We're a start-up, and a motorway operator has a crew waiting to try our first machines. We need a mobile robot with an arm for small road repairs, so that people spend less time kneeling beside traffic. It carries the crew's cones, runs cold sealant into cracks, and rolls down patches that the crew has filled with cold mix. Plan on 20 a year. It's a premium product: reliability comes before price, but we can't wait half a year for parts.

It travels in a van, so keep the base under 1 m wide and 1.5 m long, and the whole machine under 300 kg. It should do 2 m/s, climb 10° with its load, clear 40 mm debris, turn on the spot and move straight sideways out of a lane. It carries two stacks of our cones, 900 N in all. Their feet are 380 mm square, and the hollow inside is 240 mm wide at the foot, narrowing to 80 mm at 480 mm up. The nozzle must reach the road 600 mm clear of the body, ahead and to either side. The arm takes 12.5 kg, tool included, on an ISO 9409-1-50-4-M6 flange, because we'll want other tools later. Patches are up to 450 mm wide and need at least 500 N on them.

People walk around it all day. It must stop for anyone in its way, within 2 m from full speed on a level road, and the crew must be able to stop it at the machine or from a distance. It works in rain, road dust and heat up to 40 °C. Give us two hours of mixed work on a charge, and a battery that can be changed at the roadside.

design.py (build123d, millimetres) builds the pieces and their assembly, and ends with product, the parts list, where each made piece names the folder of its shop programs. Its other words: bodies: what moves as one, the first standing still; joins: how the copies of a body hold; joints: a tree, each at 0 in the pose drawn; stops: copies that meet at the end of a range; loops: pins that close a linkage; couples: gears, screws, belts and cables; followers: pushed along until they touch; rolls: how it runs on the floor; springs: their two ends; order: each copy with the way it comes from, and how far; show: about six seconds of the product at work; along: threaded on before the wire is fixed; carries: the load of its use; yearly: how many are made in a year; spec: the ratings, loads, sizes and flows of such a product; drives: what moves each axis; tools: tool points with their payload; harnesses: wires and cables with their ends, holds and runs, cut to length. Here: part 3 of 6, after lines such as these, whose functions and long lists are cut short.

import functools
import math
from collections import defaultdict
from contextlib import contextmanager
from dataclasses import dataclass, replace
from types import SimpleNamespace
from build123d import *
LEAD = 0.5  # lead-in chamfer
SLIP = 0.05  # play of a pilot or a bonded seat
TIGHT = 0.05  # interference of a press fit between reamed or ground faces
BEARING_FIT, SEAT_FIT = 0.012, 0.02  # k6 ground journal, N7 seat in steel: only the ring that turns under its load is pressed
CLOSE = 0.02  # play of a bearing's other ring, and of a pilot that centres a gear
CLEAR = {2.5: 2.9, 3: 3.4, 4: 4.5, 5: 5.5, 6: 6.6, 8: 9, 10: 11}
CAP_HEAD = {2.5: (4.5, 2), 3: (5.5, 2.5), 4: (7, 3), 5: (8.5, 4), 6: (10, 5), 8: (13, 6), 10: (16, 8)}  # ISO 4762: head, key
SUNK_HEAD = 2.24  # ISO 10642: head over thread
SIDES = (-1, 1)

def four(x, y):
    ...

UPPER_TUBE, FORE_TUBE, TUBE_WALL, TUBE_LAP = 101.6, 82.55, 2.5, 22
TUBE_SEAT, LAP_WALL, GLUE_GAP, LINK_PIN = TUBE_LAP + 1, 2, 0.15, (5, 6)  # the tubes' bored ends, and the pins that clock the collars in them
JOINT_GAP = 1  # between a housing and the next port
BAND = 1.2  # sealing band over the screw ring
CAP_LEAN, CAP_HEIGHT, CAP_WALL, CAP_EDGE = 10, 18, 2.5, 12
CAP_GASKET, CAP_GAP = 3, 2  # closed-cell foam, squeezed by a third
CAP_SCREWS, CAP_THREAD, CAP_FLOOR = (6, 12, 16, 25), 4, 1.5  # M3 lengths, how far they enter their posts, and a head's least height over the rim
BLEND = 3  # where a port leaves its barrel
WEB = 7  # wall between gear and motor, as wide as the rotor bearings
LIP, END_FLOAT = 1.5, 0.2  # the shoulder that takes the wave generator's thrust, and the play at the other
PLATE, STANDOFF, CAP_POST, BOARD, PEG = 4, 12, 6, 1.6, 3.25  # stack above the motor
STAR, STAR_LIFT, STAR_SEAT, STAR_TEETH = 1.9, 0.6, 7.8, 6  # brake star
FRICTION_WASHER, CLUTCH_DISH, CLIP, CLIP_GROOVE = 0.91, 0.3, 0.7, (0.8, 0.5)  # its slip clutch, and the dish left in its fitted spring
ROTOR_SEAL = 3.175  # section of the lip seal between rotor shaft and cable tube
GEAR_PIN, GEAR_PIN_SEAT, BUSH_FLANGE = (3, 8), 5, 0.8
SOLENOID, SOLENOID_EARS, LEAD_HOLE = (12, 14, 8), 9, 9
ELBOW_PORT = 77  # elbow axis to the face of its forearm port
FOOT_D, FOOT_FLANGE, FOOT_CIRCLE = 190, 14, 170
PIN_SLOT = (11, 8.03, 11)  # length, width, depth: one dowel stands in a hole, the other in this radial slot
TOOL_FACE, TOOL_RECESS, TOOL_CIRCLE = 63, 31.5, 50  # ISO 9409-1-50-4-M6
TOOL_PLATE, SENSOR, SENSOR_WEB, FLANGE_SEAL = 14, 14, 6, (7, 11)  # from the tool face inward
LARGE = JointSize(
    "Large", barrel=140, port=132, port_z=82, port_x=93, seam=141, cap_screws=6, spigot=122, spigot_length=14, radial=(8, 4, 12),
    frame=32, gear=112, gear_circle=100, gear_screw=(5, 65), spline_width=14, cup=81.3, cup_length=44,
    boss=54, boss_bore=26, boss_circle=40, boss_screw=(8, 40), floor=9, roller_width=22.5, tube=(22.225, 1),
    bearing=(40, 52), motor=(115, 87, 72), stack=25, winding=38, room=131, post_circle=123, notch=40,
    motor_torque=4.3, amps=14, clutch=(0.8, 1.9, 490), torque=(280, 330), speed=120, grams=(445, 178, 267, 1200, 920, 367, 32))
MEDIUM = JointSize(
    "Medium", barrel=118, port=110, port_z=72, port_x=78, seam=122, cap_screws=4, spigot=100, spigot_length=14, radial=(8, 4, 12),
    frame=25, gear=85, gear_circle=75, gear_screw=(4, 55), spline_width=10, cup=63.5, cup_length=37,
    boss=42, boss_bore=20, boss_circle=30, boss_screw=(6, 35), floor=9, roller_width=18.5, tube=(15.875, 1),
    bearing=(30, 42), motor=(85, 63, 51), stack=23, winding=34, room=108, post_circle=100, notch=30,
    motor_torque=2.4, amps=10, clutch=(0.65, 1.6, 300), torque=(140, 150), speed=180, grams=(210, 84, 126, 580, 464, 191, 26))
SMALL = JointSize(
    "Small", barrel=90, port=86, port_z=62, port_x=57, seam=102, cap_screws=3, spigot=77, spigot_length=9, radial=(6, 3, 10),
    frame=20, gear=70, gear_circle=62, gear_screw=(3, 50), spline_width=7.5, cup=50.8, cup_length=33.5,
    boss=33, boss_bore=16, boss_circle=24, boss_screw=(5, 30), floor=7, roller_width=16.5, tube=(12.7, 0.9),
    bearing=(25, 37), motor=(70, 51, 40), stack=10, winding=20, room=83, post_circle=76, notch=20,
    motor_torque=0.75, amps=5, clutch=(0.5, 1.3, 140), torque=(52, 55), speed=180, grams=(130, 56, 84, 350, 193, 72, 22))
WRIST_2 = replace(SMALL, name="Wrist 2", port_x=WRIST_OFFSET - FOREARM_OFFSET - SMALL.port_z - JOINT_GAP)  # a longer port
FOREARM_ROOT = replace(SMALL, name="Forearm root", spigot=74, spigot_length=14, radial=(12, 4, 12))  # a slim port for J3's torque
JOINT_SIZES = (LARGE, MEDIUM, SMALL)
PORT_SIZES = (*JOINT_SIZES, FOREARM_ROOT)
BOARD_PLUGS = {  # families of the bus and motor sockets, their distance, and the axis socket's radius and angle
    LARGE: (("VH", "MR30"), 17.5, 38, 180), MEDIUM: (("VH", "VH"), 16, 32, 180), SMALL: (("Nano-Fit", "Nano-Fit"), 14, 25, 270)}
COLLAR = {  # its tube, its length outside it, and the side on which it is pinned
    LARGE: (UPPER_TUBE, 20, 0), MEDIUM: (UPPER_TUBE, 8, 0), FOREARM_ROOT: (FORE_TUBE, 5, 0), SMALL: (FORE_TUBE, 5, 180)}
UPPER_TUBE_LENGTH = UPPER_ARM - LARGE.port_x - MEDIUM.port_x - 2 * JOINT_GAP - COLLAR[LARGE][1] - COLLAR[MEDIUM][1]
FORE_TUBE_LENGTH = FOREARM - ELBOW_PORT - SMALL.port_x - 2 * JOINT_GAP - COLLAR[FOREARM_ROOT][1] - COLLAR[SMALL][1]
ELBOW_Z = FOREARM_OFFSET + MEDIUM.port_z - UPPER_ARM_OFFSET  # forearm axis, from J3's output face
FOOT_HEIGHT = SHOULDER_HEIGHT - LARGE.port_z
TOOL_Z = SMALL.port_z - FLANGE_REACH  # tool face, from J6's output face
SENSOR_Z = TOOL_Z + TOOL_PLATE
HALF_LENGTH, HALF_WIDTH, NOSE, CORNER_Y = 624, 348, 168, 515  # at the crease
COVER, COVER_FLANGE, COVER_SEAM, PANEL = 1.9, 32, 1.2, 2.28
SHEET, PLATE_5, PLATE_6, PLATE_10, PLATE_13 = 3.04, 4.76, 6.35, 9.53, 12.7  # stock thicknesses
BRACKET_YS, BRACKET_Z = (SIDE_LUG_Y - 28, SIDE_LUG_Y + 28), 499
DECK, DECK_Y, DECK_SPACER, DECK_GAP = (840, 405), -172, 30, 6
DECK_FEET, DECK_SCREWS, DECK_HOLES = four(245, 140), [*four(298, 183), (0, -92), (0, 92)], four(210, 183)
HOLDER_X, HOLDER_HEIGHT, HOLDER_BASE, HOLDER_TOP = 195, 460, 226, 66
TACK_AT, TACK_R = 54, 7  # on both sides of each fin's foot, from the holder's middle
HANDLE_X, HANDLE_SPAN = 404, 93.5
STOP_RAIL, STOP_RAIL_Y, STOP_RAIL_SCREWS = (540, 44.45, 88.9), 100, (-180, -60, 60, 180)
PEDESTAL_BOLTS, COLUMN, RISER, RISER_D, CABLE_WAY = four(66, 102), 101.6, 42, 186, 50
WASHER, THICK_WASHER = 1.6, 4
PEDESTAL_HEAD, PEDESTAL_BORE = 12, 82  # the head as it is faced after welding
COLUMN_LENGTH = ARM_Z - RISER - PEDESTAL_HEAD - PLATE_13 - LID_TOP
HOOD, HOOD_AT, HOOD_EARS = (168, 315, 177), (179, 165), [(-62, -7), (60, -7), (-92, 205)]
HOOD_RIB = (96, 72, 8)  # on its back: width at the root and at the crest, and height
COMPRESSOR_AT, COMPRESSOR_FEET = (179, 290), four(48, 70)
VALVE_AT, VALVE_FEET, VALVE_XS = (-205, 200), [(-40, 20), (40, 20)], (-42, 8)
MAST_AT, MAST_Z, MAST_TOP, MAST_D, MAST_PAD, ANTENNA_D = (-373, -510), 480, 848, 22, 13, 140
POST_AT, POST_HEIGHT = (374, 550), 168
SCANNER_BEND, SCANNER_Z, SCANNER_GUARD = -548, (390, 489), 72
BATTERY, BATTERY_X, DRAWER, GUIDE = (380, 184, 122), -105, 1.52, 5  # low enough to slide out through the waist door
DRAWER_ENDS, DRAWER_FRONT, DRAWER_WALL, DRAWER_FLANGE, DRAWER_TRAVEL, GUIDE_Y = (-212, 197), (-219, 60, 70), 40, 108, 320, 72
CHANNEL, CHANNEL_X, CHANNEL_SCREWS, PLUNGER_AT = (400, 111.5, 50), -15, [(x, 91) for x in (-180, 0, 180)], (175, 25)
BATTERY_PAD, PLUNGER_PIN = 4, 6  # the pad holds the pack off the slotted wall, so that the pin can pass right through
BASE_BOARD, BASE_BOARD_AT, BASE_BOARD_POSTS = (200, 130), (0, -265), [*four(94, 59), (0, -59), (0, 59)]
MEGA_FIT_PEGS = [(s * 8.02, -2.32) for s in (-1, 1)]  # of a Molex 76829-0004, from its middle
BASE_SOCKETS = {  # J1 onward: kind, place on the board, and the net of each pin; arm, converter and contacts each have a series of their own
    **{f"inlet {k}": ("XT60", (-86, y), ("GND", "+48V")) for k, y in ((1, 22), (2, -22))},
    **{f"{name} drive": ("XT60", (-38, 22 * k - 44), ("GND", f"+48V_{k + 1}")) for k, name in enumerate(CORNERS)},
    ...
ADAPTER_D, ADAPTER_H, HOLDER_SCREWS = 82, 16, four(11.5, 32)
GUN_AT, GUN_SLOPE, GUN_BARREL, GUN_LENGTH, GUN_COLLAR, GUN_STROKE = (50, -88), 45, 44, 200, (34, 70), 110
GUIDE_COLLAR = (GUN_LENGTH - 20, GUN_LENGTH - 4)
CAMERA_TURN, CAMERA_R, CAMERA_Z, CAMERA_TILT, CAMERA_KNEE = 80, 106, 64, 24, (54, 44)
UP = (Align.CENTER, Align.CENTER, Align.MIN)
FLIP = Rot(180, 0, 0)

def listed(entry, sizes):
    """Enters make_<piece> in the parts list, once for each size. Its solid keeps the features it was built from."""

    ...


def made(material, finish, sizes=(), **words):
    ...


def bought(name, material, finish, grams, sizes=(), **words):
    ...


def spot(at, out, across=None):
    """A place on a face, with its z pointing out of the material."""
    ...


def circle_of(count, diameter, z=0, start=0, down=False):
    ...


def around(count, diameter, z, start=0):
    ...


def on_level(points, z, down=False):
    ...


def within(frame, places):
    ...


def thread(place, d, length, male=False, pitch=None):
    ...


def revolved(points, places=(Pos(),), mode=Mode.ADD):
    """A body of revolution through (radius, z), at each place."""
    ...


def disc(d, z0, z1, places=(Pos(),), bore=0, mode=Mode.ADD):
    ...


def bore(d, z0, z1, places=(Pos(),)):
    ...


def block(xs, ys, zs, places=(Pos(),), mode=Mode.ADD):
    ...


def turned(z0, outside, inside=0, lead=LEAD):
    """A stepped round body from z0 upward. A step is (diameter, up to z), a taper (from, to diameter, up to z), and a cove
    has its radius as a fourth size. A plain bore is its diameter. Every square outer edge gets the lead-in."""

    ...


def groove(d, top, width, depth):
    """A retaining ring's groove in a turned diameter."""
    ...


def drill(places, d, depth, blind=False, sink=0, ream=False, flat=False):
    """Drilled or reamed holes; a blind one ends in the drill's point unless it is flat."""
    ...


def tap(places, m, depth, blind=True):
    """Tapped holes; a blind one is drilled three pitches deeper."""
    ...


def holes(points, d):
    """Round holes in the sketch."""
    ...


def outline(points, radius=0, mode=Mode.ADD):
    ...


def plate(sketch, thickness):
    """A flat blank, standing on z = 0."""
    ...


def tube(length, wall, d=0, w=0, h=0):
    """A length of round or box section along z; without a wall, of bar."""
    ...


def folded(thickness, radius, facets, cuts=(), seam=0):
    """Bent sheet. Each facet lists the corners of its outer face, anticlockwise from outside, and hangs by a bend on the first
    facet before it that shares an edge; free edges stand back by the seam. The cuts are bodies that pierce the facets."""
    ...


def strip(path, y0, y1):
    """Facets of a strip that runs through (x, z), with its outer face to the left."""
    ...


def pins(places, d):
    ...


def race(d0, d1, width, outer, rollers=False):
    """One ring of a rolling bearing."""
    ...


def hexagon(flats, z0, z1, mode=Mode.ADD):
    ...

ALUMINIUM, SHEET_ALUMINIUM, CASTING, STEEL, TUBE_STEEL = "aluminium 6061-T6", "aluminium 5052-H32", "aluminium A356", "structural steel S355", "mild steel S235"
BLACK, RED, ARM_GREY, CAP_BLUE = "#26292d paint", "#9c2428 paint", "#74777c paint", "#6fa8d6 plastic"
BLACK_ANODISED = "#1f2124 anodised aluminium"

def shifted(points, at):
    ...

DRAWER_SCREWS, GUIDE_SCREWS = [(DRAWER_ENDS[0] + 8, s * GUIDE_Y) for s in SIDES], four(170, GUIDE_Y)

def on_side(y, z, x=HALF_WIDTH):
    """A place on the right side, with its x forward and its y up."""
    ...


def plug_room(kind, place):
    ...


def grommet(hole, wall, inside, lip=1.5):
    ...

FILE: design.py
@made("FR4", "green")
def make_base_board():
    with BuildPart() as board:
        with BuildSketch() as shape:
            RectangleRounded(*BASE_BOARD, 3)
            holes(BASE_BOARD_POSTS, 3.2)
        plate(shape, BOARD)
        bore(3, 0, BOARD, on_level(shifted(MEGA_FIT_PEGS, BASE_SOCKETS["converter"][1]), 0))
    return board.part


@made("acetal (POM)", "white plastic")
def make_drawer_guide():
    near, far = DRAWER_ENDS[0] - 3, BATTERY[0] / 2
    with BuildPart() as guide:
        with BuildSketch() as shape:
            outline([(near, -12), (far, -12), (far, 12), (near, 12)], 3)
            holes([(DRAWER_SCREWS[0][0], 0)], CLEAR[5])
        plate(shape, GUIDE)
        drill([Pos(x, 0, GUIDE) for x, _ in GUIDE_SCREWS[:2]], CLEAR[4], GUIDE, sink=SUNK_HEAD * 4 + 0.6)
    return guide.part


PLUNGER = spot((-PLUNGER_AT[0], CHANNEL[1], PLUNGER_AT[1]), (0, 1, 0))


def lengthwise(path, x0, x1):
    """Facets of a profile that runs through (y, z)."""
    return [[(x0, *a), (x1, *a), (x1, *b), (x0, *b)] for a, b in zip(path, path[1:])]


@made(SHEET_ALUMINIUM, "aluminium")
def make_drawer_channel():
    """Its web guides the drawer's flange, and its lip keeps the drawer from tipping."""
    (length, y, z), edge = CHANNEL, BATTERY[1] / 2 + 4
    x = length / 2
    lip = [(12 - x, edge, z), (x - 12, edge, z), (x, y - 9, z), (x, y, z), (-x, y, z), (-x, y - 9, z)]
    with BuildPart() as channel:
        folded(PANEL, PANEL, [*lengthwise([(y, z), (y, 0), (GUIDE_Y + 13, 0)], -x, x), lip], pins(on_level(CHANNEL_SCREWS, 0), CLEAR[4]) + pins([PLUNGER], 14))
    return channel.part


@bought("self-clinching nut M10 for a 14 hole in 2.3 sheet", "steel", "zinc steel", 10)
def make_plunger_nut():
    with BuildPart() as nut:
        turned(-2.2, [(14 + TIGHT, 0), (17.4, 7.5)], 10, lead=0)
        thread(Pos(0, 0, 7.5), 10, 9.7)
    return nut.part


@bought(f"index plunger M10, pin {PLUNGER_PIN}, travel {PLUNGER_PIN}, with rest position and lock nut", "stainless steel and PA6", "black plastic", 36)
def make_drawer_plunger():
    """Its pin runs in the drawer's slot, and is pulled to take the pack right out. It is locked with its tip 2.5 beyond the wall, which floats by 1."""
    tip = (BATTERY[1] + BATTERY_PAD) / 2 - 2.5 - CHANNEL[1]
    with BuildPart() as plunger:
        turned(tip, [(PLUNGER_PIN, tip + PLUNGER_PIN), (10, 12), (18, 26)])
        hexagon(16, 0, 5)
        thread(Pos(), 10, -tip - PLUNGER_PIN, male=True)
    return plunger.part


@bought(f"self-adhesive rubber strip 10 x {BATTERY_PAD}, 360 long", "rubber EPDM", "black rubber", 17)
def make_battery_pad():
    with BuildPart() as pad:
        Box(360, BATTERY_PAD, 10)
    return pad.part


@made("galvanised steel DX51D", "zinc steel")
def make_battery_drawer():
    (near, far), (front, half, high), y, z = DRAWER_ENDS, DRAWER_FRONT, (BATTERY[1] + BATTERY_PAD) / 2 + DRAWER, DRAWER_WALL
    facets = [[(near, y, 0), (far, y, 0), (far, -y, 0), (near, -y, 0), (near, -half, 0), (front, -half, 0), (front, half, 0), (near, half, 0)],
              *strip([(front, 0), (front, high), (front + 14, high)], -half, half)]
    for s in SIDES:  # the flanges taper toward the far end, as a lead-in
        flange = [(near, DRAWER_FLANGE), (far - 30, DRAWER_FLANGE), (far, DRAWER_FLANGE - 6), (far, y), (near, y)]
        facets += [*lengthwise([(s * y, z), (s * y, 0)][::s], near, far), [(x, s * v, z) for x, v in flange][::s]]
    with BuildSketch(Plane.XZ.offset(-y), mode=Mode.PRIVATE) as stop_slot:
        with Locations((CHANNEL_X - PLUNGER_AT[0] + DRAWER_TRAVEL / 2, PLUNGER_AT[1] - GUIDE)):
            SlotCenterToCenter(DRAWER_TRAVEL, PLUNGER_PIN + 3)
    with BuildSketch(Plane.YZ.offset(front), mode=Mode.PRIVATE) as grip:
        with Locations((0, high - 30)):
            SlotOverall(100, 32)
    with BuildSketch(mode=Mode.PRIVATE) as strap_slot:
        with Locations((-BATTERY[0] / 2 - 4, 0)):
            RectangleRounded(4, 29, 1)
    with BuildPart() as drawer:
        folded(DRAWER, DRAWER, facets, [extrude(cut.sketch, 1, both=True, mode=Mode.PRIVATE) for cut in (stop_slot, grip, strap_slot)] + pins(on_level(DRAWER_SCREWS, 0), CLEAR[5]))
    return drawer.part


@bought("hook-and-loop battery strap 25 x 1200", "fabric", "black fabric", 35, flexible=True)
def make_battery_strap():
    x, top = BATTERY[0] / 2, DRAWER + BATTERY[2]
    near, far = x + 2, DRAWER_ENDS[1]
    with BuildPart() as strap:
        with BuildSketch(Plane.XZ):
            for t, mode in ((1.4, Mode.ADD), (0, Mode.SUBTRACT)):
                outline([(-near - t, -t), (far + t, -t), (far + t, DRAWER), (x + t, top + t), (-x - t, top + t), (-near - t, DRAWER)], mode=mode)
        extrude(amount=12.5, both=True)
    return strap.part


# ================================================================ deck, pedestal and air supply


def spacer(d, height, hole):
    with BuildPart() as sleeve:
        turned(0, [(d, height)], hole)
    return sleeve.part


@made(ALUMINIUM, BLACK_ANODISED)
def make_deck_foot():
    return spacer(30, DECK_SPACER, CLEAR[8])


@made(ALUMINIUM, "aluminium")
def make_deck_spacer():
    return spacer(24, DECK_GAP, CLEAR[6])


@made(SHEET_ALUMINIUM, "aluminium")
def make_deck_subplate():
    with BuildPart() as subplate:
        with BuildSketch() as shape:
            RectangleRounded(584, DECK[1] - 10, 12)
            RectangleRounded(440, 290, 20, mode=Mode.SUBTRACT)
            holes(DECK_FEET, CLEAR[8])
        plate(shape, PLATE_6)
    return subplate.part


@made(SHEET_ALUMINIUM, "aluminium")
def make_deck_frame():
    with BuildPart() as frame:
        with BuildSketch() as shape:
            RectangleRounded(*DECK, 2)
            for x, w in ((122, 196), (330, 116)):  # windows
                with Locations((-x, 0), (x, 0)):
                    RectangleRounded(w, 320, 20, mode=Mode.SUBTRACT)
        plate(shape, PLATE_10)
        drill(on_level(DECK_FEET, PLATE_10), CLEAR[8], PLATE_10, sink=SUNK_HEAD * 8)
        tap(on_level(DECK_SCREWS, PLATE_10), 6, PLATE_10, blind=False)
    return frame.part


@made(SHEET_ALUMINIUM, "aluminium")
def make_deck():
    with BuildPart() as deck:
        with BuildSketch() as shape:
            RectangleRounded(*DECK, 2)
        plate(shape, PLATE_10)
        drill(on_level(DECK_SCREWS, PLATE_10), CLEAR[6], PLATE_10, sink=SUNK_HEAD * 6)
        drill(on_level(DECK_HOLES, PLATE_10), 5, PLATE_10)
        tap(on_level(four(HANDLE_X, HANDLE_SPAN / 2), PLATE_10), 6, PLATE_10, blind=False)
    return deck.part


def fin(slot):
    """Half of a cone holder; the two halves cross in their slots."""
    half = PLATE_5 / 2 + 0.1
    with BuildPart() as blade:
        with BuildSketch() as shape:
            outline([(-HOLDER_BASE / 2, 0), (HOLDER_BASE / 2, 0), (HOLDER_TOP / 2, HOLDER_HEIGHT), (-HOLDER_TOP / 2, HOLDER_HEIGHT)])
            fillet(shape.vertices().group_by(Axis.Y)[-1], 9)
            outline([(-half, slot[0]), (half, slot[0]), (half, slot[1]), (-half, slot[1])], mode=Mode.SUBTRACT)
        plate(shape, PLATE_5)
    return blade.part


@made(SHEET_ALUMINIUM, "aluminium")
def make_cross_fin():
    return fin((HOLDER_HEIGHT / 2 - 0.2, HOLDER_HEIGHT))


@made(SHEET_ALUMINIUM, "aluminium")
def make_length_fin():
    return fin((0, HOLDER_HEIGHT / 2 + 0.2))


@bought("TIG filler rod ER5356, one tack", "aluminium", "aluminium", 1)
def make_tack():
    with BuildPart() as bead:
        Sphere(TACK_R, arc_size1=0, arc_size3=180, align=None)
    return bead.part


@bought("bridge handle 93.5, for M6 cap screws", "PA6-GF30", "black plastic", 35)
def make_deck_handle():
    x = HANDLE_SPAN / 2
    with BuildPart() as handle:
        with BuildSketch(Plane.YZ) as shape:
            outline([(-x - 10, 0), (-x + 10, 0), (-x + 13, 30), (x - 13, 30), (x - 10, 0), (x + 10, 0), (x + 4, 39), (-x - 4, 39)])
            fillet(shape.vertices().filter_by_position(Axis.Y, 20, 40), 7)
        extrude(amount=10, both=True)
        feet = circle_of(2, HANDLE_SPAN, 0, 90)
        bore(CLEAR[6], 0, 40, feet)
        bore(11, 7, 40, feet)
    return handle.part


@made("aluminium 6063-T6", "aluminium")
def make_stop_rail():
    length, w, h = STOP_RAIL
    with BuildPart() as rail:
        tube(length, 4, w=w, h=h)
        tap([spot((0, -h / 2, length / 2 + x), (0, -1, 0)) for x in STOP_RAIL_SCREWS], 4, 4, blind=False)
    return rail.part


@bought("ribbed tube plug 88.9 x 44.45", "LDPE", "black plastic", 22)
def make_rail_plug():
    return tube_plug(*STOP_RAIL[1:], 4, 16)


def tube_plug(w, h, wall, depth):
    with BuildPart() as plug:
        with BuildSketch():
            RectangleRounded(w, h, 2 * wall)
        extrude(amount=4)
        chamfer(plug.edges().group_by(Axis.Z)[-1], 1.5)
        with BuildSketch():
            RectangleRounded(w - 2 * wall + 0.04, h - 2 * wall + 0.04, wall)
            RectangleRounded(w - 2 * wall - 5, h - 2 * wall - 5, 2, mode=Mode.SUBTRACT)
        extrude(amount=-depth)
    return plug.part


@made(STEEL, BLACK)
def make_pedestal_base():
    with BuildPart() as base:
        with BuildSketch() as shape:
            RectangleRounded(160, 226, 10)
            holes([(0, 0)], PEDESTAL_BORE)
        plate(shape, PLATE_13)
        drill(on_level(PEDESTAL_BOLTS, PLATE_13), CLEAR[8], PLATE_13)
    return base.part


@made(TUBE_STEEL, BLACK)
def make_pedestal_column():
    with BuildPart() as column:
        tube(COLUMN_LENGTH, PLATE_5, w=COLUMN, h=COLUMN)
    return column.part

@made(STEEL, BLACK)
def make_pedestal_head():
    with BuildPart() as head:
        with BuildSketch() as shape:
            Circle(FOOT_D / 2)
            holes([(0, 0)], PEDESTAL_BORE)
        plate(shape, PLATE_13)
        split(bisect_by=Plane.XY.offset(PEDESTAL_HEAD), keep=Keep.BOTTOM)
        tap(foot_bolts(PEDESTAL_HEAD), 8, PEDESTAL_HEAD, blind=False)
        drill(foot_pins(PEDESTAL_HEAD), 8, PEDESTAL_HEAD, ream=True)
    return head.part


def pin_seats(z):
    """In an underside: the hole locates, and the slot only clocks."""
    (length, width, depth), (hole, slot) = PIN_SLOT, foot_pins(z)
    drill([hole * FLIP], width, depth, blind=True, ream=True)
    with BuildSketch(Plane(slot), mode=Mode.PRIVATE) as shape:
        SlotOverall(length, width)
    extrude(shape.sketch, depth, mode=Mode.SUBTRACT)


@made(ALUMINIUM, BLACK_ANODISED)
def make_arm_riser():
    with BuildPart() as riser:
        turned(0, [(RISER_D, RISER)], 140, lead=1)
        drill(foot_bolts(RISER), CLEAR[8], RISER)
        drill(foot_pins(RISER), 8, 12, blind=True, ream=True)
        pin_seats(0)
    return riser.part


@listed({"bought": "ISO7089 M8"}, ())
def make_foot_washer():
    with BuildPart() as washer:
        disc(16, 0, WASHER, bore=8.4)
    return washer.part


@bought("heavy washer DIN 7349 8.4 x 21 x 4", "steel", "zinc steel", 9)
def make_pedestal_washer():
    with BuildPart() as washer:
        disc(21, 0, THICK_WASHER, bore=8.4)
    return washer.part


@listed({"bought": "ISO2338 8x20"}, ())
def make_foot_pin():
    return dowel(8, 20)


@bought("air compressor 48 V 120 W, 8 bar, with 0.5 l receiver, pressure switch, relief valve and push-in 8", "aluminium and steel", "grey paint", 2600)
def make_compressor():
    along = Rot(-90, 0, 0)
    with BuildPart() as compressor:
        with BuildSketch():
            RectangleRounded(112, 156, 6)
            holes(COMPRESSOR_FEET, CLEAR[4])
        extrude(amount=2)
        block((-25, 25), (-60, 60), (2, 14))
        disc(72, -80, 80, [Pos(0, 0, 44) * along])
        disc(54, 60, 128, [Pos(0, 50)])
        for z in range(92, 128, 8):
            disc(68, z, z + 3, [Pos(0, 50)])
        disc(60, -80, 10, [Pos(0, 0, 106) * along])
    return compressor.part


@made("PA12", "#26292d plastic")
def make_compressor_hood():
    (w, length, h), (root, crest, rise) = HOOD, HOOD_RIB
    with BuildPart() as hood:
        for inset, mode in ((0, Mode.ADD), (2.5, Mode.SUBTRACT)):
            with BuildPart(mode=mode) as body:
                with BuildSketch(Plane.YZ):
                    outline([(inset, 0), (length - 45 - inset, 0), (length - inset, 105), (length - inset, h - inset), (inset, h - inset)])
                extrude(amount=w / 2 - inset, both=True)
                fillet([e for e in body.edges() if e.center().Z > 1], 11 - inset)
                with BuildSketch():
                    outline([(inset - root / 2, inset), (inset - crest / 2, inset - rise), (crest / 2 - inset, inset - rise), (root / 2 - inset, inset),
                             (root / 2 - inset, 14), (inset - root / 2, 14)])
                extrude(amount=h - 3 - inset)
        for x, y in HOOD_EARS:
            block((x - 7, x + 9), (y - 6, y + 8), (0, 4))
        bore(CLEAR[4], 0, 4, on_level(HOOD_EARS, 0))
        block((-w / 2 - 1, -w / 2 + 4), (14, 40), (0, 84), mode=Mode.SUBTRACT)  # for the hose
        block((-w / 2 - 1, -w / 2 + 4), (0, 5), (50, 140), [Pos(0, 170 + 14 * k) for k in range(7)], Mode.SUBTRACT)  # air inlet
    return hood.part


def valve_screws(x, y):
    return [spot((x, y, z), (0, 1, 0)) for z in (75, 105)]


@made(SHEET_ALUMINIUM, BLACK)
def make_valve_bracket():
    path = [(0, 118), (0, 0), (34, 0)]
    with BuildPart() as bracket:
        folded(SHEET, 4, [[(58, *a), (-58, *a), (-58, *b), (58, *b)] for a, b in zip(path, path[1:])],
               pins([*on_level(VALVE_FEET, 0), *(p for x in VALVE_XS for p in valve_screws(x, 0))], CLEAR[4]))
    return bracket.part


@bought("air filter regulator 0.5 to 6 bar, push-in 8", "aluminium and PC", "#2a6fc0 plastic", 160)
def make_air_regulator():
    with BuildPart() as regulator:
        block((-20, 20), (-40, 0), (66, 112))
        revolved([(0, 18), (10, 18), (16, 28), (16, 112), (13, 112), (13, 130), (0, 130)], [Pos(0, -20)])
        tap(valve_screws(0, 0), 4, 8)
    return regulator.part


@bought("solenoid valve 3/2, normally closed, 24 V 3 W, push-in 8 at the inlet and 6 at the outlet", "aluminium and PA6", "black plastic", 140)
def make_air_valve():
    with BuildPart() as valve:
        block((-13, 13), (-36, 0), (62, 122))
        block((-11, 11), (-30, -4), (122, 160))
        disc(10, 160, 168, [Pos(0, -17)])
        tap(valve_screws(0, 0), 4, 8)
    return valve.part


# ================================================================ masts and scanner

LEFT = Rot(0, 0, 180)


def bracket_screws(s, thickness):
    return [on_side(s * y, BRACKET_Z, HALF_WIDTH + thickness) for y in BRACKET_YS]


@made("PA12", "black plastic")
def make_mast_foot():
    with BuildPart() as foot:
        for reach, end in ((-HALF_WIDTH - MAST_PAD, 12 - BRACKET_YS[0]), (MAST_AT[0], MAST_AT[1] + 12)):  # pad and web
            block((reach, -HALF_WIDTH), (MAST_AT[1] - 12, end), (MAST_Z - 20, BRACKET_Z + 16))
        revolved([(0, MAST_Z - 22), (13, MAST_Z - 22), (13, MAST_Z), (19, MAST_Z + 6), (19, MAST_Z + 36), (15, MAST_Z + 40),
                  (15, MAST_Z + 58), (18, MAST_Z + 60), (18, MAST_Z + 70), (0, MAST_Z + 70)], [Pos(*MAST_AT)])
        bore(MAST_D + 0.5, MAST_Z, MAST_Z + 70, [Pos(*MAST_AT)])
        bore(CLEAR[5], -MAST_PAD, 0, within(LEFT, bracket_screws(1, MAST_PAD)))
    return foot.part


@bought("carbon antenna pole 22 x 368, stud 5/8-11", "carbon fibre", "black plastic", 110)
def make_mast():
    with BuildPart() as pole:
        turned(MAST_Z, [(MAST_D, MAST_TOP), (15.875, MAST_TOP + 14)], [(18, MAST_TOP - 15), (0, MAST_TOP + 14)])
        thread(Pos(0, 0, MAST_TOP + 14), 15.875, 14, male=True, pitch=2.309)
    return pole.part


ANTENNA = "multi-band satellite antenna 140, thread 5/8-11, SMA"
ANTENNA_SOCKET = Pos(0, 36, 18) * FLIP


@bought(ANTENNA, "aluminium", "dark grey paint", 260)
def make_antenna_base():
    with BuildPart() as base:
        revolved([(0, 0), (16, 0), (26, 18), (50, 18), (ANTENNA_D / 2, 26), (ANTENNA_D / 2, 31), (0, 31)])
        bore(15.875, 0, 18)
        thread(FLIP, 15.875, 18, pitch=2.309)
        plug_room("SMA", ANTENNA_SOCKET)
    return base.part


@bought(ANTENNA, "ASA", "#d9dcec plastic", 110)
def make_antenna_radome():
    r = ANTENNA_D / 2
    with BuildPart() as radome:
        with BuildSketch(Plane.XZ):
            with BuildLine():
                Polyline((0, 47), (0, 31), (r, 31), (r - 1, 35))
                TangentArc((0, 47), (r - 1, 35), tangent=(1, 0))
            make_face()
        revolve(axis=Axis.Z)
    return radome.part


POST_Z = BRACKET_Z + 11


@made(STEEL, RED)
def make_post_bracket():
    x, low = HALF_WIDTH + PLATE_5, BRACKET_Z - 22
    out = Vector(math.cos(math.radians(20)), math.sin(math.radians(20)))
    start, knee = Vector(x, BRACKET_YS[0] - 12), Vector(x, CORNER_Y - 2)
    root, tip, ahead = knee + out * 16, knee + out * 95, Vector(-out.Y, out.X) * 58
    wall = lambda a, b: [(a.X, a.Y, low), (b.X, b.Y, low), (b.X, b.Y, POST_Z), (a.X, a.Y, POST_Z)]
    shelf = [(p.X, p.Y, POST_Z) for p in (knee, tip, knee + out * 60 + ahead, root + ahead)]
    spare = [spot(knee + out * along + Vector(0, 0, low + 9), (out.Y, -out.X, 0)) for along in (22, 73)]
    with BuildPart() as bracket:
        folded(PLATE_5, 7, [wall(knee, tip), wall(start, knee), shelf], [*pins(bracket_screws(1, PLATE_5) + spare, CLEAR[5]), *pins([Pos(*POST_AT, POST_Z)], CLEAR[8])], 1.5)
    return bracket.part


@bought("antenna post 25 x 172 with quick-release head, foot M8", "aluminium", "black paint", 190)
def make_front_post():
    h = POST_HEIGHT
    with BuildPart() as post:
        turned(0, [(40, 5), (26, h - 52), (26, 35, h - 44), (35, h - 26), (35, 29, h - 20), (29, h - 12), (40, h)], lead=1.5)
        tap([FLIP], 8, 16)
    return post.part


SCANNER = Pos(HALF_WIDTH + SHEET, SCANNER_BEND) * Rot(0, 0, -45) * Pos(0, -42)  # x looks out from the corner
SCANNER_SCREWS = [(s * 20, 452) for s in SIDES]


def scanner_screws(x):
    return [spot((x, y, z), (-1, 0, 0)) for y, z in SCANNER_SCREWS]


@made(STEEL, RED)
def make_scanner_bracket():
    x, low, high = HALF_WIDTH + SHEET, 420, 472
    side = [(x, SCANNER_BEND, low), (x, SCANNER_BEND + 22, low), (x, -496, BRACKET_Z - 26), (x, -470, BRACKET_Z - 12),
            (x, -385, BRACKET_Z - 12), (x, -385, BRACKET_Z + 12), (x, -500, BRACKET_Z + 12), (x, SCANNER_BEND + 14, high), (x, SCANNER_BEND, high)]
    ear = [(SCANNER * Pos(0, -32, low)).position, side[0], side[-1], (SCANNER * Pos(0, -32, high)).position]
    with BuildPart() as bracket:
        folded(SHEET, SHEET, [side, ear], [*pins(bracket_screws(-1, SHEET), CLEAR[5]), *pins(within(SCANNER, scanner_screws(0)), CLEAR[4])])
    return bracket.part


SCANNER_PLUGS, SCANNER_TOP = [(20, -12), (20, 12)], SCANNER_Z[1] - COVER - 2.5


@made(STEEL, BLACK)
def make_scanner_guard():
    (low, high), size, spare = SCANNER_Z, SCANNER_GUARD, shifted(four(12, 27), (54, 0))
    with BuildPart() as guard:
        folded(COVER, 2, strip([(size + 4, low), (0, low), (0, high), (size + 4, high)], -size / 2, size / 2),
               [*pins(scanner_screws(0), CLEAR[4]), *pins(on_level(SCANNER_PLUGS, high), 18), *pins(on_level(spare, high) + on_level(spare[1::2], low), 3.4)])
    return guard.part


LASER_SCANNER = "2D safety laser scanner 24 V 4 W, 270 degrees, two safety outputs, two field sets chosen by an input pair, 60 x 60 x 86, two M12 sockets"


@bought(LASER_SCANNER, "aluminium", "#b9b8ae paint", 190)
def make_scanner_body():
    top = SCANNER_TOP
    with BuildPart() as body:
        with BuildSketch(Plane.XY.offset(top)):
            with Locations((COVER + 30, 0)):
                RectangleRounded(60, 60, 6)
        extrude(amount=-50)
        bore(15.5, -2, 0, on_level(SCANNER_PLUGS, top))
        for y, size in ((-14, 3), (0, 7), (14, 3)):  # a key between two lamps
            bore(size, -0.8, 0, [spot((COVER + 60, y, top - 30), (1, 0, 0))])
        tap(scanner_screws(COVER), 4, 7)
    return body.part


@bought(LASER_SCANNER, "PC", "black plastic", 60)
def make_scanner_window():
    top = SCANNER_TOP - 50
    with BuildPart() as window:
        revolved([(0, top), (25, top), (20, top - 34), (17, top - 36), (0, top - 36)], [Pos(COVER + 30, 0)])
    return window.part


# ================================================================ arm


def port_of(j):
    """Where the next flange or collar stands in a housing's port."""
    return Pos(j.port_x + JOINT_GAP, 0, j.port_z) * Rot(0, 90, 0)


ELBOW_OUTLET = Pos(ELBOW_PORT + JOINT_GAP, 0, ELBOW_Z) * Rot(0, 90, 0)


def seam_of(j, lift=0):
    return Plane(Pos(0, 0, j.seam + lift) * Rot(0, -CAP_LEAN, 0))


def screw_ring(j, diameter):
    return around(j.radial[0], diameter, -JOINT_GAP - j.spigot_length / 2, 180 / j.radial[0])


def gear_screws(j, z):
    return circle_of(16, j.gear_circle, z, 180 / 16, down=True)


def gear_screw_seat(j):
    return j.shoulder + WEB - 0.5 - j.gear_screw[1]


def gear_pin(j, z, down=False):
    """One line of dowels clocks housing, circular spline, spacer and output bearing."""
    return circle_of(1, j.gear_circle, z, 90, down)


def posts_of(j, z):
    return circle_of(j.cap_screws, j.post_circle, z, 180 / j.cap_screws)


def solenoid_of(j):
    return Pos(0, -j.star_radius - 2 - SOLENOID[1] / 2, j.plate_top)


def ring_holes(j, frame=Pos()):
    m = j.radial[1]
    drill(within(frame, screw_ring(j, j.groove)), m + 0.2, (j.groove - j.spigot) / 2 + 0.5, sink=SUNK_HEAD * m + 0.4)


def socket(j, frame):
    """The seat for a spigot, the groove for its band and the holes of its screw ring."""
    r = j.spigot / 2
    revolved([(0, j.spigot_end), (r, j.spigot_end), (r, -JOINT_GAP - LEAD), (r + LEAD, -JOINT_GAP), (0, -JOINT_GAP)], [frame], Mode.SUBTRACT)
    disc(j.port + 10, j.spigot_end, 0, [frame], j.groove, Mode.SUBTRACT)
    ring_holes(j, frame)


@functools.cache
def housing_skin(j, stock=0):
    """Barrel and port, blended; with stock, as far as the casting reaches."""
    with BuildPart(mode=Mode.PRIVATE) as skin:
        with Locations(Pos(0, 0, -stock) * Rot(0, 0, 180)):
            Cylinder(j.barrel / 2, j.seam + 40, align=UP)
        with Locations(Pos(0, 0, j.port_z) * Rot(0, 90, 0)):
            Cylinder(j.port / 2, j.port_x + stock, align=UP)
        fillet(skin.edges().filter_by(GeomType.BSPLINE), BLEND - 0.2)
        split(bisect_by=seam_of(j, stock), keep=Keep.BOTTOM)
    return skin.part


def housing_bores(j):
    """(diameter, from z, to z): gear, lip, rotor bearing, windings, stator, and the room under the cap."""
    web_top = j.shoulder + WEB
    return [(j.gear, 0, j.shoulder), (j.bearing[1] - 3, j.shoulder, j.shoulder + LIP), (j.bearing[1] + CLOSE, j.shoulder + LIP, web_top),
            (j.motor[0] - 2, web_top, j.stack_z), (j.motor[0], j.stack_z, j.plate_z), (j.room, j.plate_z, j.seam + 20)]


@made(CASTING, ARM_GREY, (*JOINT_SIZES, WRIST_2))
def make_housing(j):
    with BuildPart() as housing:
        add(housing_skin(j))
        for d, z0, z1 in housing_bores(j):
            bore(d, z0, z1, [Rot(0, 0, 180)])
        revolved([(0, 0), (j.gear / 2 + LEAD, 0), (j.gear / 2, LEAD), (0, LEAD)], mode=Mode.SUBTRACT)
        bore(j.pocket, j.pocket_floor - j.port_x - JOINT_GAP, 0, [port_of(j)])  # opens into the room under the cap: the cable way
        socket(j, port_of(j))
        tap(gear_screws(j, j.shoulder), j.gear_screw[0], WEB, blind=False)
        tap(posts_of(j, j.plate_z), 3, 7)
        drill(gear_pin(j, j.shoulder, down=True), GEAR_PIN[0], WEB, ream=True)
    return housing.part


@functools.cache
def elbow_skin(barrel, outlet, stock=0):
    with BuildPart(mode=Mode.PRIVATE) as skin:
        with BuildSketch(Plane.XZ):
            with BuildLine():
                Polyline((0, ELBOW_Z - barrel / 2), (0, stock - JOINT_GAP), (-barrel / 2, stock - JOINT_GAP), (-barrel / 2, ELBOW_Z))
                RadiusArc((-barrel / 2, ELBOW_Z), (0, ELBOW_Z - barrel / 2), -barrel / 2)
            make_face()
        revolve(axis=Axis.Z)
        with Locations(Pos(0, 0, ELBOW_Z) * Rot(0, 90, 0)):
            Cylinder(outlet / 2, ELBOW_PORT + stock, align=UP)
        fillet([e for e in skin.edges() if 20 < (e @ 0.5).X < barrel / 2 + 0.1 and e.geom_type != GeomType.LINE
                and abs(math.hypot((e @ 0.5).Y, (e @ 0.5).Z - ELBOW_Z) - outlet / 2) < 0.01], 2 * BLEND)
    return skin.part


@made(CASTING, ARM_GREY)
def make_elbow():
    with BuildPart() as elbow:
        add(elbow_skin(MEDIUM.port, FOREARM_ROOT.port))
        add(elbow_skin(MEDIUM.pocket, FOREARM_ROOT.pocket, 1), mode=Mode.SUBTRACT)
        socket(MEDIUM, Pos())
        socket(FOREARM_ROOT, ELBOW_OUTLET)
    return elbow.part


def cap_screws(j):
    """Length and place of each screw. Its head bears above the cap's rim, so that the boss is solid where it dips into the housing."""
    for post in posts_of(j, j.cap_seat - CAP_THREAD):
        length = min(n for n in CAP_SCREWS if seam_of(j, CAP_GAP).to_local_coords(post.position + Vector(0, 0, n)).Z > CAP_FLOOR)
        yield length, post * Pos(0, 0, length)


@made("PA12", CAP_BLUE, JOINT_SIZES)
def make_cap(j):
    with BuildPart(mode=Mode.PRIVATE) as room:
        disc(j.room - 0.8, j.seam - 20, j.seam + 40)
        split(bisect_by=seam_of(j, CAP_HEIGHT - CAP_WALL), keep=Keep.BOTTOM)
        fillet(room.faces().sort_by(Axis.Z)[-1].edges(), CAP_EDGE - 3)
        bore(11, j.cap_seat, j.seam + 40, posts_of(j, 0))  # leaves the screw bosses
    with BuildPart() as cap:
        disc(j.barrel, j.seam - 20, j.seam + 40)
        split(bisect_by=seam_of(j, CAP_HEIGHT), keep=Keep.BOTTOM)
        fillet(cap.faces().sort_by(Axis.Z)[-1].edges(), CAP_EDGE)
        split(bisect_by=seam_of(j, CAP_GAP), keep=Keep.TOP)
        with BuildPart():
            disc(j.room - 1, j.seam - 18, j.seam + 40)
            split(bisect_by=seam_of(j, CAP_GAP + 1), keep=Keep.BOTTOM)
        add(room.part, mode=Mode.SUBTRACT)
        bore(CLEAR[3], j.cap_seat, j.seam + 40, posts_of(j, 0))
        bore(6.6, 0, 40, [head for _, head in cap_screws(j)])
    return cap.part


@made("foam", "black rubber", JOINT_SIZES)
def make_cap_gasket(j):
    stretch = 1 / math.cos(math.radians(CAP_LEAN))
    with BuildPart() as gasket:
        with BuildSketch() as ring:
            Ellipse(stretch * (j.barrel / 2 - 0.5), j.barrel / 2 - 0.5)
            Ellipse(stretch * (j.room / 2 + 0.1), j.room / 2 + 0.1, mode=Mode.SUBTRACT)
        plate(ring, CAP_GASKET)
    return gasket.part


@bought(lambda j: f"flat sealing band {j.groove:g} x {j.spigot_length + 0.8:g} x {BAND}", "rubber NBR", "black rubber", lambda j: round(j.port / 18), PORT_SIZES)
def make_band(j):
    with BuildPart() as band:
        disc(j.port, j.spigot_end, -0.2, bore=j.groove * 0.988)  # stretched into its groove
    return band.part


@made(ALUMINIUM, "aluminium", JOINT_SIZES)
def make_output_flange(j):
    m, length = j.radial[1:]
    pilot = j.roller_width + 4  # through the bearing, to centre the flexspline
    with BuildPart() as flange:
        turned(j.spigot_end, [(j.spigot - SLIP, -JOINT_GAP), (j.boss + 6, 0), (j.boss_bore - CLOSE, pilot)],
               [(j.spigot - 2 * length - 10, -j.floor), (j.tube[0] + SLIP, pilot)])
        drill(circle_of(8, j.boss_circle), CLEAR[j.boss_screw[0]], j.floor)
        tap(screw_ring(j, j.spigot), m, length - 2)
    return flange.part


@made("stainless steel 304", "bright steel", JOINT_SIZES)
def make_cable_tube(j):
    with BuildPart() as liner:  # the rotor seal's lip goes over its chamfer and runs on it
        tube(j.floor + j.board_z - 2.5, j.tube[1], d=j.tube[0])
        chamfer(liner.faces().sort_by(Axis.Z)[-1].outer_wire().edges(), LEAD)
    return liner.part


@bought(lambda j: f"flanged edge bush for a {j.tube[0] - 2 * j.tube[1]:.1f} bore", "PA6", "white plastic", lambda j: round(j.tube[0] / 90, 2), JOINT_SIZES)
def make_edge_bush(j):
    r = j.tube[0] / 2 - j.tube[1] + TIGHT / 2
    with BuildPart() as bush:
        revolved([(r - 0.6, -5), (r - 0.3, -5), (r, -4.4), (r, 0), (j.tube[0] / 2, 0), (j.tube[0] / 2, BUSH_FLANGE), (r + 0.5, BUSH_FLANGE), (r - 0.3, 0.4), (r - 0.6, -0.5)])
    return bush.part


def output_bearing(j):
    return f"sealed crossed roller bearing {j.boss_bore} x {j.gear} x {j.roller_width}, bolted"


@bought(output_bearing, "bearing steel", "steel", lambda j: 0.65 * j.grams[3], JOINT_SIZES)
def make_output_bearing_outer(j):
    m = j.gear_screw[0]
    with BuildPart() as ring:
        race(j.boss_bore, j.gear - SLIP, j.roller_width, outer=True, rollers=True)
        bore(CLEAR[m], -j.roller_width, 0, gear_screws(j, 0))
        bore(CAP_HEAD[m][0] + 0.6, -gear_screw_seat(j), 0, gear_screws(j, 0))
        bore(GEAR_PIN[0] + 0.1, -4, 0, gear_pin(j, j.roller_width))
    return ring.part


@bought(output_bearing, "bearing steel", "steel", lambda j: 0.35 * j.grams[3], JOINT_SIZES)
def make_output_bearing_inner(j):
    with BuildPart() as ring:
        race(j.boss_bore, j.gear - SLIP, j.roller_width, outer=False, rollers=True)
        bore(CLEAR[j.boss_screw[0]], 0, j.roller_width, circle_of(8, j.boss_circle))
    return ring.part


def reducer(j):
    return f"strain wave reducer, high-torque cup set {j.frame}, 100 to 1, hollow wave generator, {j.torque[0]} N m"


@bought(reducer, "ductile iron", "grey steel", lambda j: j.grams[0], JOINT_SIZES)
def make_circular_spline(j):
    with BuildPart() as ring:
        turned(j.shoulder - j.spline_width, [(j.gear - SLIP, j.shoulder)], j.cup + 0.6)
        bore(CLEAR[j.gear_screw[0]], -j.shoulder, 0, gear_screws(j, 0))
        bore(GEAR_PIN[0] + 0.1, 0, j.shoulder, gear_pin(j, 0))
    return ring.part


@bought(reducer, "alloy steel", "bright steel", lambda j: j.grams[1], JOINT_SIZES)
def make_flexspline(j):
    m, length = j.boss_screw
    z, boss, r = j.roller_width, length - j.floor - j.roller_width, j.cup / 2
    with BuildPart() as cup:
        revolved([(j.boss_bore / 2, z), (j.boss / 2, z), (j.boss / 2, z + 1.5), (r - 1, z + 1.5), (r, z + 2.5), (r, j.shoulder - 1),
                  (r - 0.8, j.shoulder - 1), (r - 0.8, z + 3), (r - 1.5, z + 2.3), (j.boss / 2, z + 2.3), (j.boss / 2, z + boss), (j.boss_bore / 2, z + boss)])
        tap(circle_of(8, j.boss_circle, z, down=True), m, boss, blind=False)
    return cup.part


@bought(reducer, "bearing steel", "steel", lambda j: j.grams[2], JOINT_SIZES)
def make_wave_generator(j):
    z0, z1 = j.shaft_start, j.shoulder - 1
    with BuildPart() as cam:
        turned(z0, [(j.cup - 2, z1)], j.bearing[0] - 2)
        for z in (z0, z1 - 1):  # the row of balls between cam and flexible ring
            disc(0.92 * j.cup, z, z + 1, bore=0.78 * j.cup, mode=Mode.SUBTRACT)
    return cam.part


@made(ALUMINIUM, "aluminium", JOINT_SIZES)
def make_gear_spacer(j):
    length = j.cup_length - j.spline_width
    with BuildPart() as spacer:
        turned(0, [(j.gear - 0.2, length)], round(j.cup + 4))
        drill(gear_screws(j, 0), CLEAR[j.gear_screw[0]], length)
        drill(gear_pin(j, length) + gear_pin(j, 0, down=True), GEAR_PIN[0], GEAR_PIN_SEAT + 1, blind=True, ream=True)
    return spacer.part


def frameless_motor(j):
    return f"frameless torque motor {j.motor[0]} x {j.stack}, bore {j.motor[2]}, {j.motor_torque} N m, wound for 48 V and {j.speed * 100 // 6} rpm"


@bought(frameless_motor, "electrical steel and copper", "copper", lambda j: j.grams[4], JOINT_SIZES)
def make_stator(j):
    with BuildPart() as stator:
        turned(j.plate_z - 1 - j.winding, [(j.motor[0] - 4, j.plate_z - 1)], j.motor[1] + 3, lead=1.5)
        turned(j.stack_z, [(j.motor[0] - SLIP, j.stack_z + j.stack)], j.motor[1] + 0.6)
    return stator.part


@bought(frameless_motor, "steel and magnets", "nickel", lambda j: j.grams[5], JOINT_SIZES)
def make_rotor(j):
    with BuildPart() as rotor:
        turned(j.stack_z, [(j.motor[1] - 0.6, j.stack_z + j.stack)], j.motor[2])
    return rotor.part


def star_flats(j):
    return j.bearing[0] - 5


@made("steel C45", "steel", JOINT_SIZES)
def make_rotor_shaft(j):
    journal, seat = j.bearing[0], j.plate_top + STAR_LIFT
    with BuildPart() as shaft:
        turned(j.shaft_start,
               [(journal - 2 - SLIP, j.shoulder - 1), (journal + BEARING_FIT, j.shoulder + LIP + WEB), (journal + 4, j.stack_z),
                (j.motor[2] - SLIP, j.stack_z + j.stack), (journal + 4, j.rear_bearing_z), (journal + BEARING_FIT, seat), (j.stub, j.shaft_end)],
               [(j.tube[0] + 2 * ROTOR_SEAL, j.shaft_start + LEAD + ROTOR_SEAL), (round(j.tube[0] + 2.5), j.shaft_end)])
        groove(j.stub, j.clip_z + CLIP, *CLIP_GROOVE)
        block((star_flats(j) / 2, journal), (-journal, journal), (seat, j.shaft_end), circle_of(2, 0), Mode.SUBTRACT)
    return shaft.part


@bought(lambda j: f"rotary shaft seal {j.tube[0]} x {j.tube[0] + 2 * ROTOR_SEAL:g} x {ROTOR_SEAL}, springless grease lip, fkm", "rubber FKM", "brown rubber",
        lambda j: round(j.tube[0] / 12, 1), JOINT_SIZES)
def make_rotor_seal(j):
    """Keeps the gear's grease out of the hollow shaft, and so off the encoders and the clutch."""
    r, w = j.tube[0] / 2, ROTOR_SEAL
    with BuildPart() as seal:
        revolved([(r + w + TIGHT, 0), (r + w + TIGHT, w - 0.4), (r + w - 0.3, w), (r + 0.8, w), (r - 0.15, 0.9), (r + 0.5, 0.3), (r + 1.5, w - 0.9), (r + w - 0.9, w - 0.9), (r + w - 0.9, 0)])
    return seal.part


def rotor_bearing(j):
    return f"thin section bearing {j.bearing[0]} x {j.bearing[1]} x {WEB}, radial, sealed, C3"


@bought(rotor_bearing, "bearing steel", "steel", lambda j: 0.6 * j.grams[6], JOINT_SIZES)
def make_rotor_bearing_outer(j):
    with BuildPart() as ring:
        race(*j.bearing, WEB, outer=True)
    return ring.part


@bought(rotor_bearing, "bearing steel", "steel", lambda j: 0.4 * j.grams[6], JOINT_SIZES)
def make_rotor_bearing_inner(j):
    with BuildPart() as ring:
        race(*j.bearing, WEB, outer=False)
    return ring.part


@made(ALUMINIUM, "aluminium", JOINT_SIZES)
def make_bearing_plate(j):
    with BuildPart() as shield:
        turned(j.plate_top - 1 - WEB, [(j.bearing[1] + 7, j.plate_z), (j.room - SLIP, j.plate_top)],
               [(j.bearing[1] + CLOSE, j.plate_top - 1), (j.bearing[1] - 3, j.plate_top)])
        drill(posts_of(j, j.plate_top), 3.2, PLATE)
        drill(on_level([j.lead_hole], j.plate_top), LEAD_HOLE, PLATE)
        tap(within(solenoid_of(j), circle_of(2, 2 * SOLENOID_EARS)), 2.5, PLATE, blind=False)
    return shield.part


@bought("open grommet for a 9 hole in 4 plate", "rubber EPDM", "black rubber", 0.3)
def make_lead_grommet():
    return grommet(LEAD_HOLE, PLATE, 7, 0.8)


@made("stainless steel 304", "steel", JOINT_SIZES)
def make_brake_star(j):
    """Turns with the rotor only by friction: stopped by the pin at speed, it slips between its washers."""
    with BuildPart() as star:
        with BuildSketch() as wheel:
            Circle(j.star_radius - 4)
            with PolarLocations(j.star_radius - 4, STAR_TEETH):
                RectangleRounded(7.6, 5, 1)
            holes([(0, 0)], j.stub + 0.3)
        plate(wheel, STAR)
    return star.part


@made("phosphor bronze", "bronze", JOINT_SIZES)
def make_friction_washer(j):
    with BuildPart() as washer:
        with BuildSketch() as ring:
            Circle(j.star_radius - 4)
            with BuildSketch(mode=Mode.SUBTRACT):
                Circle(j.stub / 2 + 0.1)
                Rectangle(star_flats(j) + 0.2, j.bearing[0], mode=Mode.INTERSECT)
        plate(ring, FRICTION_WASHER)
    return washer.part


# At a friction of 0.2 the clutches hold 430, 200 and 80 N m at the joint; gravity asks 303 of J2 and 140 of J3 at most.
# The springs work on the flat of their curves: 0.2 more or less in the stack leaves over five sixths of the force.
@bought(lambda j: f"clutch disc spring {j.stub + 12.6:g} x {j.stub + 0.4:g} x {j.clutch[0]}, {j.clutch[1]} high when free, {j.clutch[2]} N at {j.clutch[0] + CLUTCH_DISH:g}",
        "spring steel", "blackened steel", lambda j: round(j.stub * j.clutch[0] / 5.5, 1), JOINT_SIZES, flexible=True)
def make_clutch_spring(j):
    sheet, free, _ = j.clutch
    inner, outer, low = j.stub / 2 + 0.2, j.stub / 2 + 6.3, (sheet + CLUTCH_DISH - free) / 2
    with BuildPart() as spring:  # at its free height: its rim presses on the washer, and its bore's edge under the clip
        revolved([(outer, low), (outer, low + sheet), (inner, low + free), (inner, low + free - sheet)])
    return spring.part


@bought(lambda j: f"spiral retaining ring, light, for a {j.stub} shaft, {CLIP} thick", "spring steel", "blackened steel", lambda j: round(j.stub / 18, 1), JOINT_SIZES, flexible=True)
def make_clutch_clip(j):
    with BuildPart() as clip:
        disc(j.stub + 5, 0, CLIP, bore=j.stub - 2 * CLIP_GROOVE[1])
        block((-j.stub, 0), (-1, 1), (0, CLIP), mode=Mode.SUBTRACT)
    return clip.part


@bought("brake solenoid 12 V 2 W with spring-out locking pin 3, stroke 4", "steel and copper", "zinc steel", 12)
def make_brake_solenoid():
    w, length, h = SOLENOID
    with BuildPart() as solenoid:
        Box(w, length, h, align=UP)
        Box(2 * SOLENOID_EARS + 5, 6, 1.2, align=UP)
        bore(CLEAR[2.5], 0, 1.2, circle_of(2, 2 * SOLENOID_EARS))
        disc(3, 0, 1.2, [spot((0, length / 2, STAR_LIFT + FRICTION_WASHER + STAR / 2), (0, 1, 0))])  # the pin, held back as under power; let go, it stands 3 deep between the star's teeth
    return solenoid.part


@bought(lambda j: f"ten-pole encoder magnet ring {j.magnet_ring}, magnetised axially, 0.75 T, on a hub, bore {j.stub}", "aluminium and bonded NdFeB", "blackened steel", lambda j: j.stub // 3, JOINT_SIZES)
def make_motor_encoder_ring(j):
    with BuildPart() as ring:  # its reader lies over the rim, where the field turns at an even strength
        turned(j.clip_z + CLIP, [(j.magnet_ring, j.board_z - 2.5)], [(j.stub + SLIP, j.shaft_end), (j.code_disc + 2, j.board_z - 2.5)], lead=0.3)
    return ring.part


@bought(lambda j: f"reflective optical code disc {j.code_disc}, absolute, on a hub, bore {j.tube[0]}", "stainless steel", "chrome", lambda j: j.bearing[0] // 12, JOINT_SIZES)
def make_output_encoder_ring(j):
    with BuildPart() as ring:  # read by light, so that the magnet ring round it can't upset it
        turned(j.shaft_end - 2.5, [(j.tube[0] + 1.2, j.shaft_end + 0.4), (j.code_disc, j.board_z - 2.5)], j.tube[0] + SLIP, lead=0.2)
    return ring.part


@bought("male-female hexagon standoff M3 x 12 + 10, 5.5 across flats", "brass", "brass", 2.6)
def make_board_standoff():
    with BuildPart() as post:
        standoff(STANDOFF, 10)
    return post.part


@bought("male-female hexagon standoff M3 x 6 + 6, 5.5 across flats", "brass", "brass", 1.3)
def make_cap_standoff():
    with BuildPart() as post:
        standoff(CAP_POST, 6)
    return post.part


@bought("male-female hexagon standoff M3 x 12 + 5, 5.5 across flats", "brass", "brass", 2.4)
def make_bay_standoff():
    with BuildPart() as post:
        standoff(STANDOFF, 5)
    return post.part


def standoff(height, stud, m=3, flats=5.5, tapped=5):
    hexagon(flats, 0, height)
    disc(m, -stud, 0)
    bore(m, height - tapped, height)
    thread(Pos(), m, stud, male=True)
    thread(Pos(0, 0, height), m, tapped)


@made("FR4", "green", JOINT_SIZES)
def make_joint_board(j):
    with BuildPart() as board:
        with BuildSketch() as shape:
            Circle(j.room / 2 - 0.7)
            with Locations((j.notch + 30, 0)):  # the wires pass here
                RectangleRounded(60, 50, 2, mode=Mode.SUBTRACT)
            Circle(j.tube[0] / 2 + 1, mode=Mode.SUBTRACT)
            holes(posts_of(j, 0), 3.2)
        plate(shape, BOARD)
        (family, _), beside, radius, angle = BOARD_PLUGS[j]
        if family == "Nano-Fit":  # for the sockets' pegs
            for at, half in ((Pos(j.notch - PEG, 0), 3.75), (Pos(j.notch - PEG, beside), 2.5), (Rot(0, 0, angle) * Pos(radius + PEG, 0), 3.75)):
                bore(1.7, 0, BOARD, [at * Pos(0, s * half) for s in SIDES])
    return board.part


def link_pins(j, diameter):
    _, length, side = COLLAR[j]
    return [around(1, diameter, length + TUBE_LAP / 2, side + s * 30)[0] for s in SIDES]


@made(ALUMINIUM, "aluminium", PORT_SIZES)
def make_collar(j):
    d, length, _ = COLLAR[j]
    lap, wall = d - 2 * LAP_WALL - GLUE_GAP, j.radial[2] - 3
    mouth, neck = j.spigot - 2 * wall, round(lap - 6)
    with BuildPart() as collar:
        turned(j.spigot_end, [(j.spigot - SLIP, 0), (j.port, 2), (j.port, d, length, 1.6 * length), (lap, length + TUBE_LAP)],
               [(mouth, 0), (mouth, neck, length), (neck, length + TUBE_LAP)])
        tap(screw_ring(j, j.spigot), j.radial[1], wall + 0.2, blind=False)
        drill(link_pins(j, lap), LINK_PIN[0], 4, ream=True)
    return collar.part


def link_tube(length, first):
    """Both ends are bored for the glue gap, and their pin holes are reamed in one jig."""
    d = COLLAR[first][0]
    with BuildPart() as link:
        tube(length, TUBE_WALL, d=d)
        r = d / 2 - LAP_WALL
        revolved([(0, 0), (r + LEAD, 0), (r, -LEAD), (r, -TUBE_SEAT), (0, -TUBE_SEAT)], [FLIP, Pos(0, 0, length)], Mode.SUBTRACT)
        drill([Pos(0, 0, z - COLLAR[first][1]) * place for z in (0, length - TUBE_LAP) for place in link_pins(first, d)], LINK_PIN[0], TUBE_WALL, ream=True)
    return link.part


@made(ALUMINIUM, "aluminium")
def make_upper_arm_tube():
    return link_tube(UPPER_TUBE_LENGTH, LARGE)


@made(ALUMINIUM, "aluminium")
def make_forearm_tube():
    return link_tube(FORE_TUBE_LENGTH, FOREARM_ROOT)


def dowel(d, length):
    with BuildPart() as pin:
        turned(0, [(d, length)], lead=d / 10)
    return pin.part


@listed({"bought": "ISO2338 {}x{}".format(*LINK_PIN)}, ())
def make_link_pin():
    return dowel(*LINK_PIN)


@listed({"bought": "ISO2338 {}x{}".format(*GEAR_PIN)}, ())
def make_gear_pin():
    return dowel(*GEAR_PIN)


def foot_bolts(z):
    return circle_of(4, FOOT_CIRCLE, z, 45)


def foot_pins(z):
    return circle_of(2, FOOT_CIRCLE, z)


@made(ALUMINIUM, "aluminium")
def make_arm_foot():
    j, sole = LARGE, -FOOT_HEIGHT
    with BuildPart() as foot:
        turned(sole, [(FOOT_D, sole + FOOT_FLANGE), (176, j.port, sole + 62, 110), (j.port, j.spigot_end), (j.groove, -JOINT_GAP)],
               [(140, sole + FOOT_FLANGE), (140, j.pocket, sole + 62), (j.pocket, j.spigot_end), (j.spigot, -JOINT_GAP)])
        drill(foot_bolts(sole + FOOT_FLANGE), CLEAR[8], FOOT_FLANGE)
        drill(foot_bolts(sole + 48), 20, 48 - FOOT_FLANGE, flat=True)
        pin_seats(sole)
        ring_holes(j)
    return foot.part


def sensor_screws(z, down=False):
    """Eight from the housing's side, and between them eight from the tool's."""
    return circle_of(8, TOOL_CIRCLE, z, 22.5 * down, down)


SENSOR_TOP = SENSOR_Z + SENSOR

@made(ALUMINIUM, "aluminium")
def make_sensor_housing():
    j = SMALL
    with BuildPart() as housing:  # its skirt stands clear of the tool flange, so that all load passes through the sensor
        turned(TOOL_Z + FLANGE_SEAL[1], [(j.barrel, j.spigot_end), (j.groove, -JOINT_GAP)],
               [(TOOL_FACE + 15, SENSOR_TOP - 3), (TOOL_FACE + SLIP, SENSOR_TOP), (30, SENSOR_TOP + SENSOR_WEB), (j.pocket, j.spigot_end), (j.spigot, -JOINT_GAP)])
        drill(sensor_screws(SENSOR_TOP + SENSOR_WEB), CLEAR[4], SENSOR_WEB)
        ring_holes(j)
    return housing.part


@made(ALUMINIUM, "aluminium")
def make_tool_flange():
    with BuildPart() as flange:  # ISO 9409-1-50-4-M6
        turned(TOOL_Z, [(TOOL_FACE, SENSOR_Z), (TOOL_RECESS - SLIP, SENSOR_Z + 2)], [(TOOL_RECESS, TOOL_Z + 6), (16, SENSOR_Z + 2)])
        tap(circle_of(4, TOOL_CIRCLE, TOOL_Z, 45, down=True), 6, TOOL_PLATE, blind=False)
        drill(circle_of(1, TOOL_CIRCLE, TOOL_Z, down=True), 6, 8, blind=True, ream=True)
        drill(sensor_screws(TOOL_Z, down=True), CLEAR[4], TOOL_PLATE, sink=SUNK_HEAD * 4 + 0.6)
    return flange.part


@bought("soft sealing ring 63 x 88 x 4", "rubber NBR", "black rubber", 12)
def make_flange_seal():
    with BuildPart() as seal:
        turned(FLANGE_SEAL[0], [(SMALL.barrel - 8, SMALL.barrel - 2, FLANGE_SEAL[1])], TOOL_FACE * 0.98)  # stretched onto the flange
    return seal.part


@bought("six-axis force and torque sensor 48 V, RS-485 with 120 ohm terminator, 63 x 14, eight M4 in each face", "aluminium", "aluminium", 105)
def make_flange_sensor():
    with BuildPart() as sensor:
        turned(SENSOR_Z, [(TOOL_FACE, SENSOR_TOP)], [(TOOL_RECESS, SENSOR_Z + 2.5), (0, SENSOR_TOP)])
        tap(sensor_screws(SENSOR_TOP) + sensor_screws(SENSOR_Z, down=True), 4, 8)
        plug_room("Nano-Fit 1x4", Pos(0, 0, SENSOR_TOP))
    return sensor.part


# ================================================================ tool

HOLDER_Z = -ADAPTER_H - SHEET
GUN = Pos(GUN_AT[0], 0, GUN_AT[1]) * Rot(0, -90 - GUN_SLOPE, 0)  # z points to the nozzle
GUN_CLAMP = GUN * spot((-GUN_BARREL / 2 - 11, 14, sum(GUN_COLLAR) / 2), (0, 1, 0))
GUN_INLET = (28, -8)
GUN_AIR = GUN * spot((*GUN_INLET, -32), (0.13, 0.3, -1)) * Pos(0, 0, 118)
GUIDE_CLAMP = spot((-GUN_BARREL / 2 - 10, 11, sum(GUIDE_COLLAR) / 2), (0, 1, 0))
CAMERA_SEAT = Pos(CAMERA_R, 0, CAMERA_Z) * Rot(0, CAMERA_TILT, 0)  # it looks in under the flange, at the nozzle
CAMERA = Pos(0, 0, HOLDER_Z) * Rot(0, 0, CAMERA_TURN) * CAMERA_SEAT


@made(ALUMINIUM, "#24508f anodised aluminium")
def make_tool_adapter():
    with BuildPart() as adapter:  # mates with ISO 9409-1-50-4-M6
        turned(-ADAPTER_H, [(ADAPTER_D, 0), (TOOL_RECESS - SLIP, 4)], 16)
        drill(circle_of(4, TOOL_CIRCLE, -ADAPTER_H, 45, down=True), CLEAR[6], ADAPTER_H, sink=SUNK_HEAD * 6 + 0.6)
        drill(circle_of(1, TOOL_CIRCLE), 6.03, ADAPTER_H, ream=True)
        tap(on_level(HOLDER_SCREWS, -ADAPTER_H, down=True), 5, ADAPTER_H, blind=False)
    return adapter.part


@listed({"bought": "ISO2338 6x14"}, ())
def make_tool_pin():
    return dowel(6, 14)


def camera_screws(x):
    return [spot((x, s * 22.5, 0), (-1, 0, 0)) for s in SIDES]


@made(SHEET_ALUMINIUM, BLACK)
def make_camera_bracket():
    """Climbs close beside the flange and steps out at the height of the lenses, clear of their view."""
    (r, level), back = CAMERA_KNEE, Rot(0, 0, -CAMERA_TURN)
    foot = [(r, 30), (r, -30), (22, -42), (-22, -42), (-42, -20), (-42, 20), (-22, 42), (22, 42)]
    seat = [(CAMERA_R + (z - CAMERA_Z) * math.tan(math.radians(CAMERA_TILT)), z) for z in (CAMERA_Z + 9, level)]
    with BuildPart() as bracket:
        folded(SHEET, 4, [[(x, y, 0) for x, y in foot], *strip([*seat, (r, level), (r, 0)], -30, 30)[::-1]],
               [*pins(within(back, on_level(HOLDER_SCREWS, 0)), CLEAR[5]), *pins(within(CAMERA_SEAT, camera_screws(0)), CLEAR[3])])
    return bracket.part


CAMERA_SOCKET = spot((12.5, 45, 0), (0, 1, 0), (1, 0, 0))
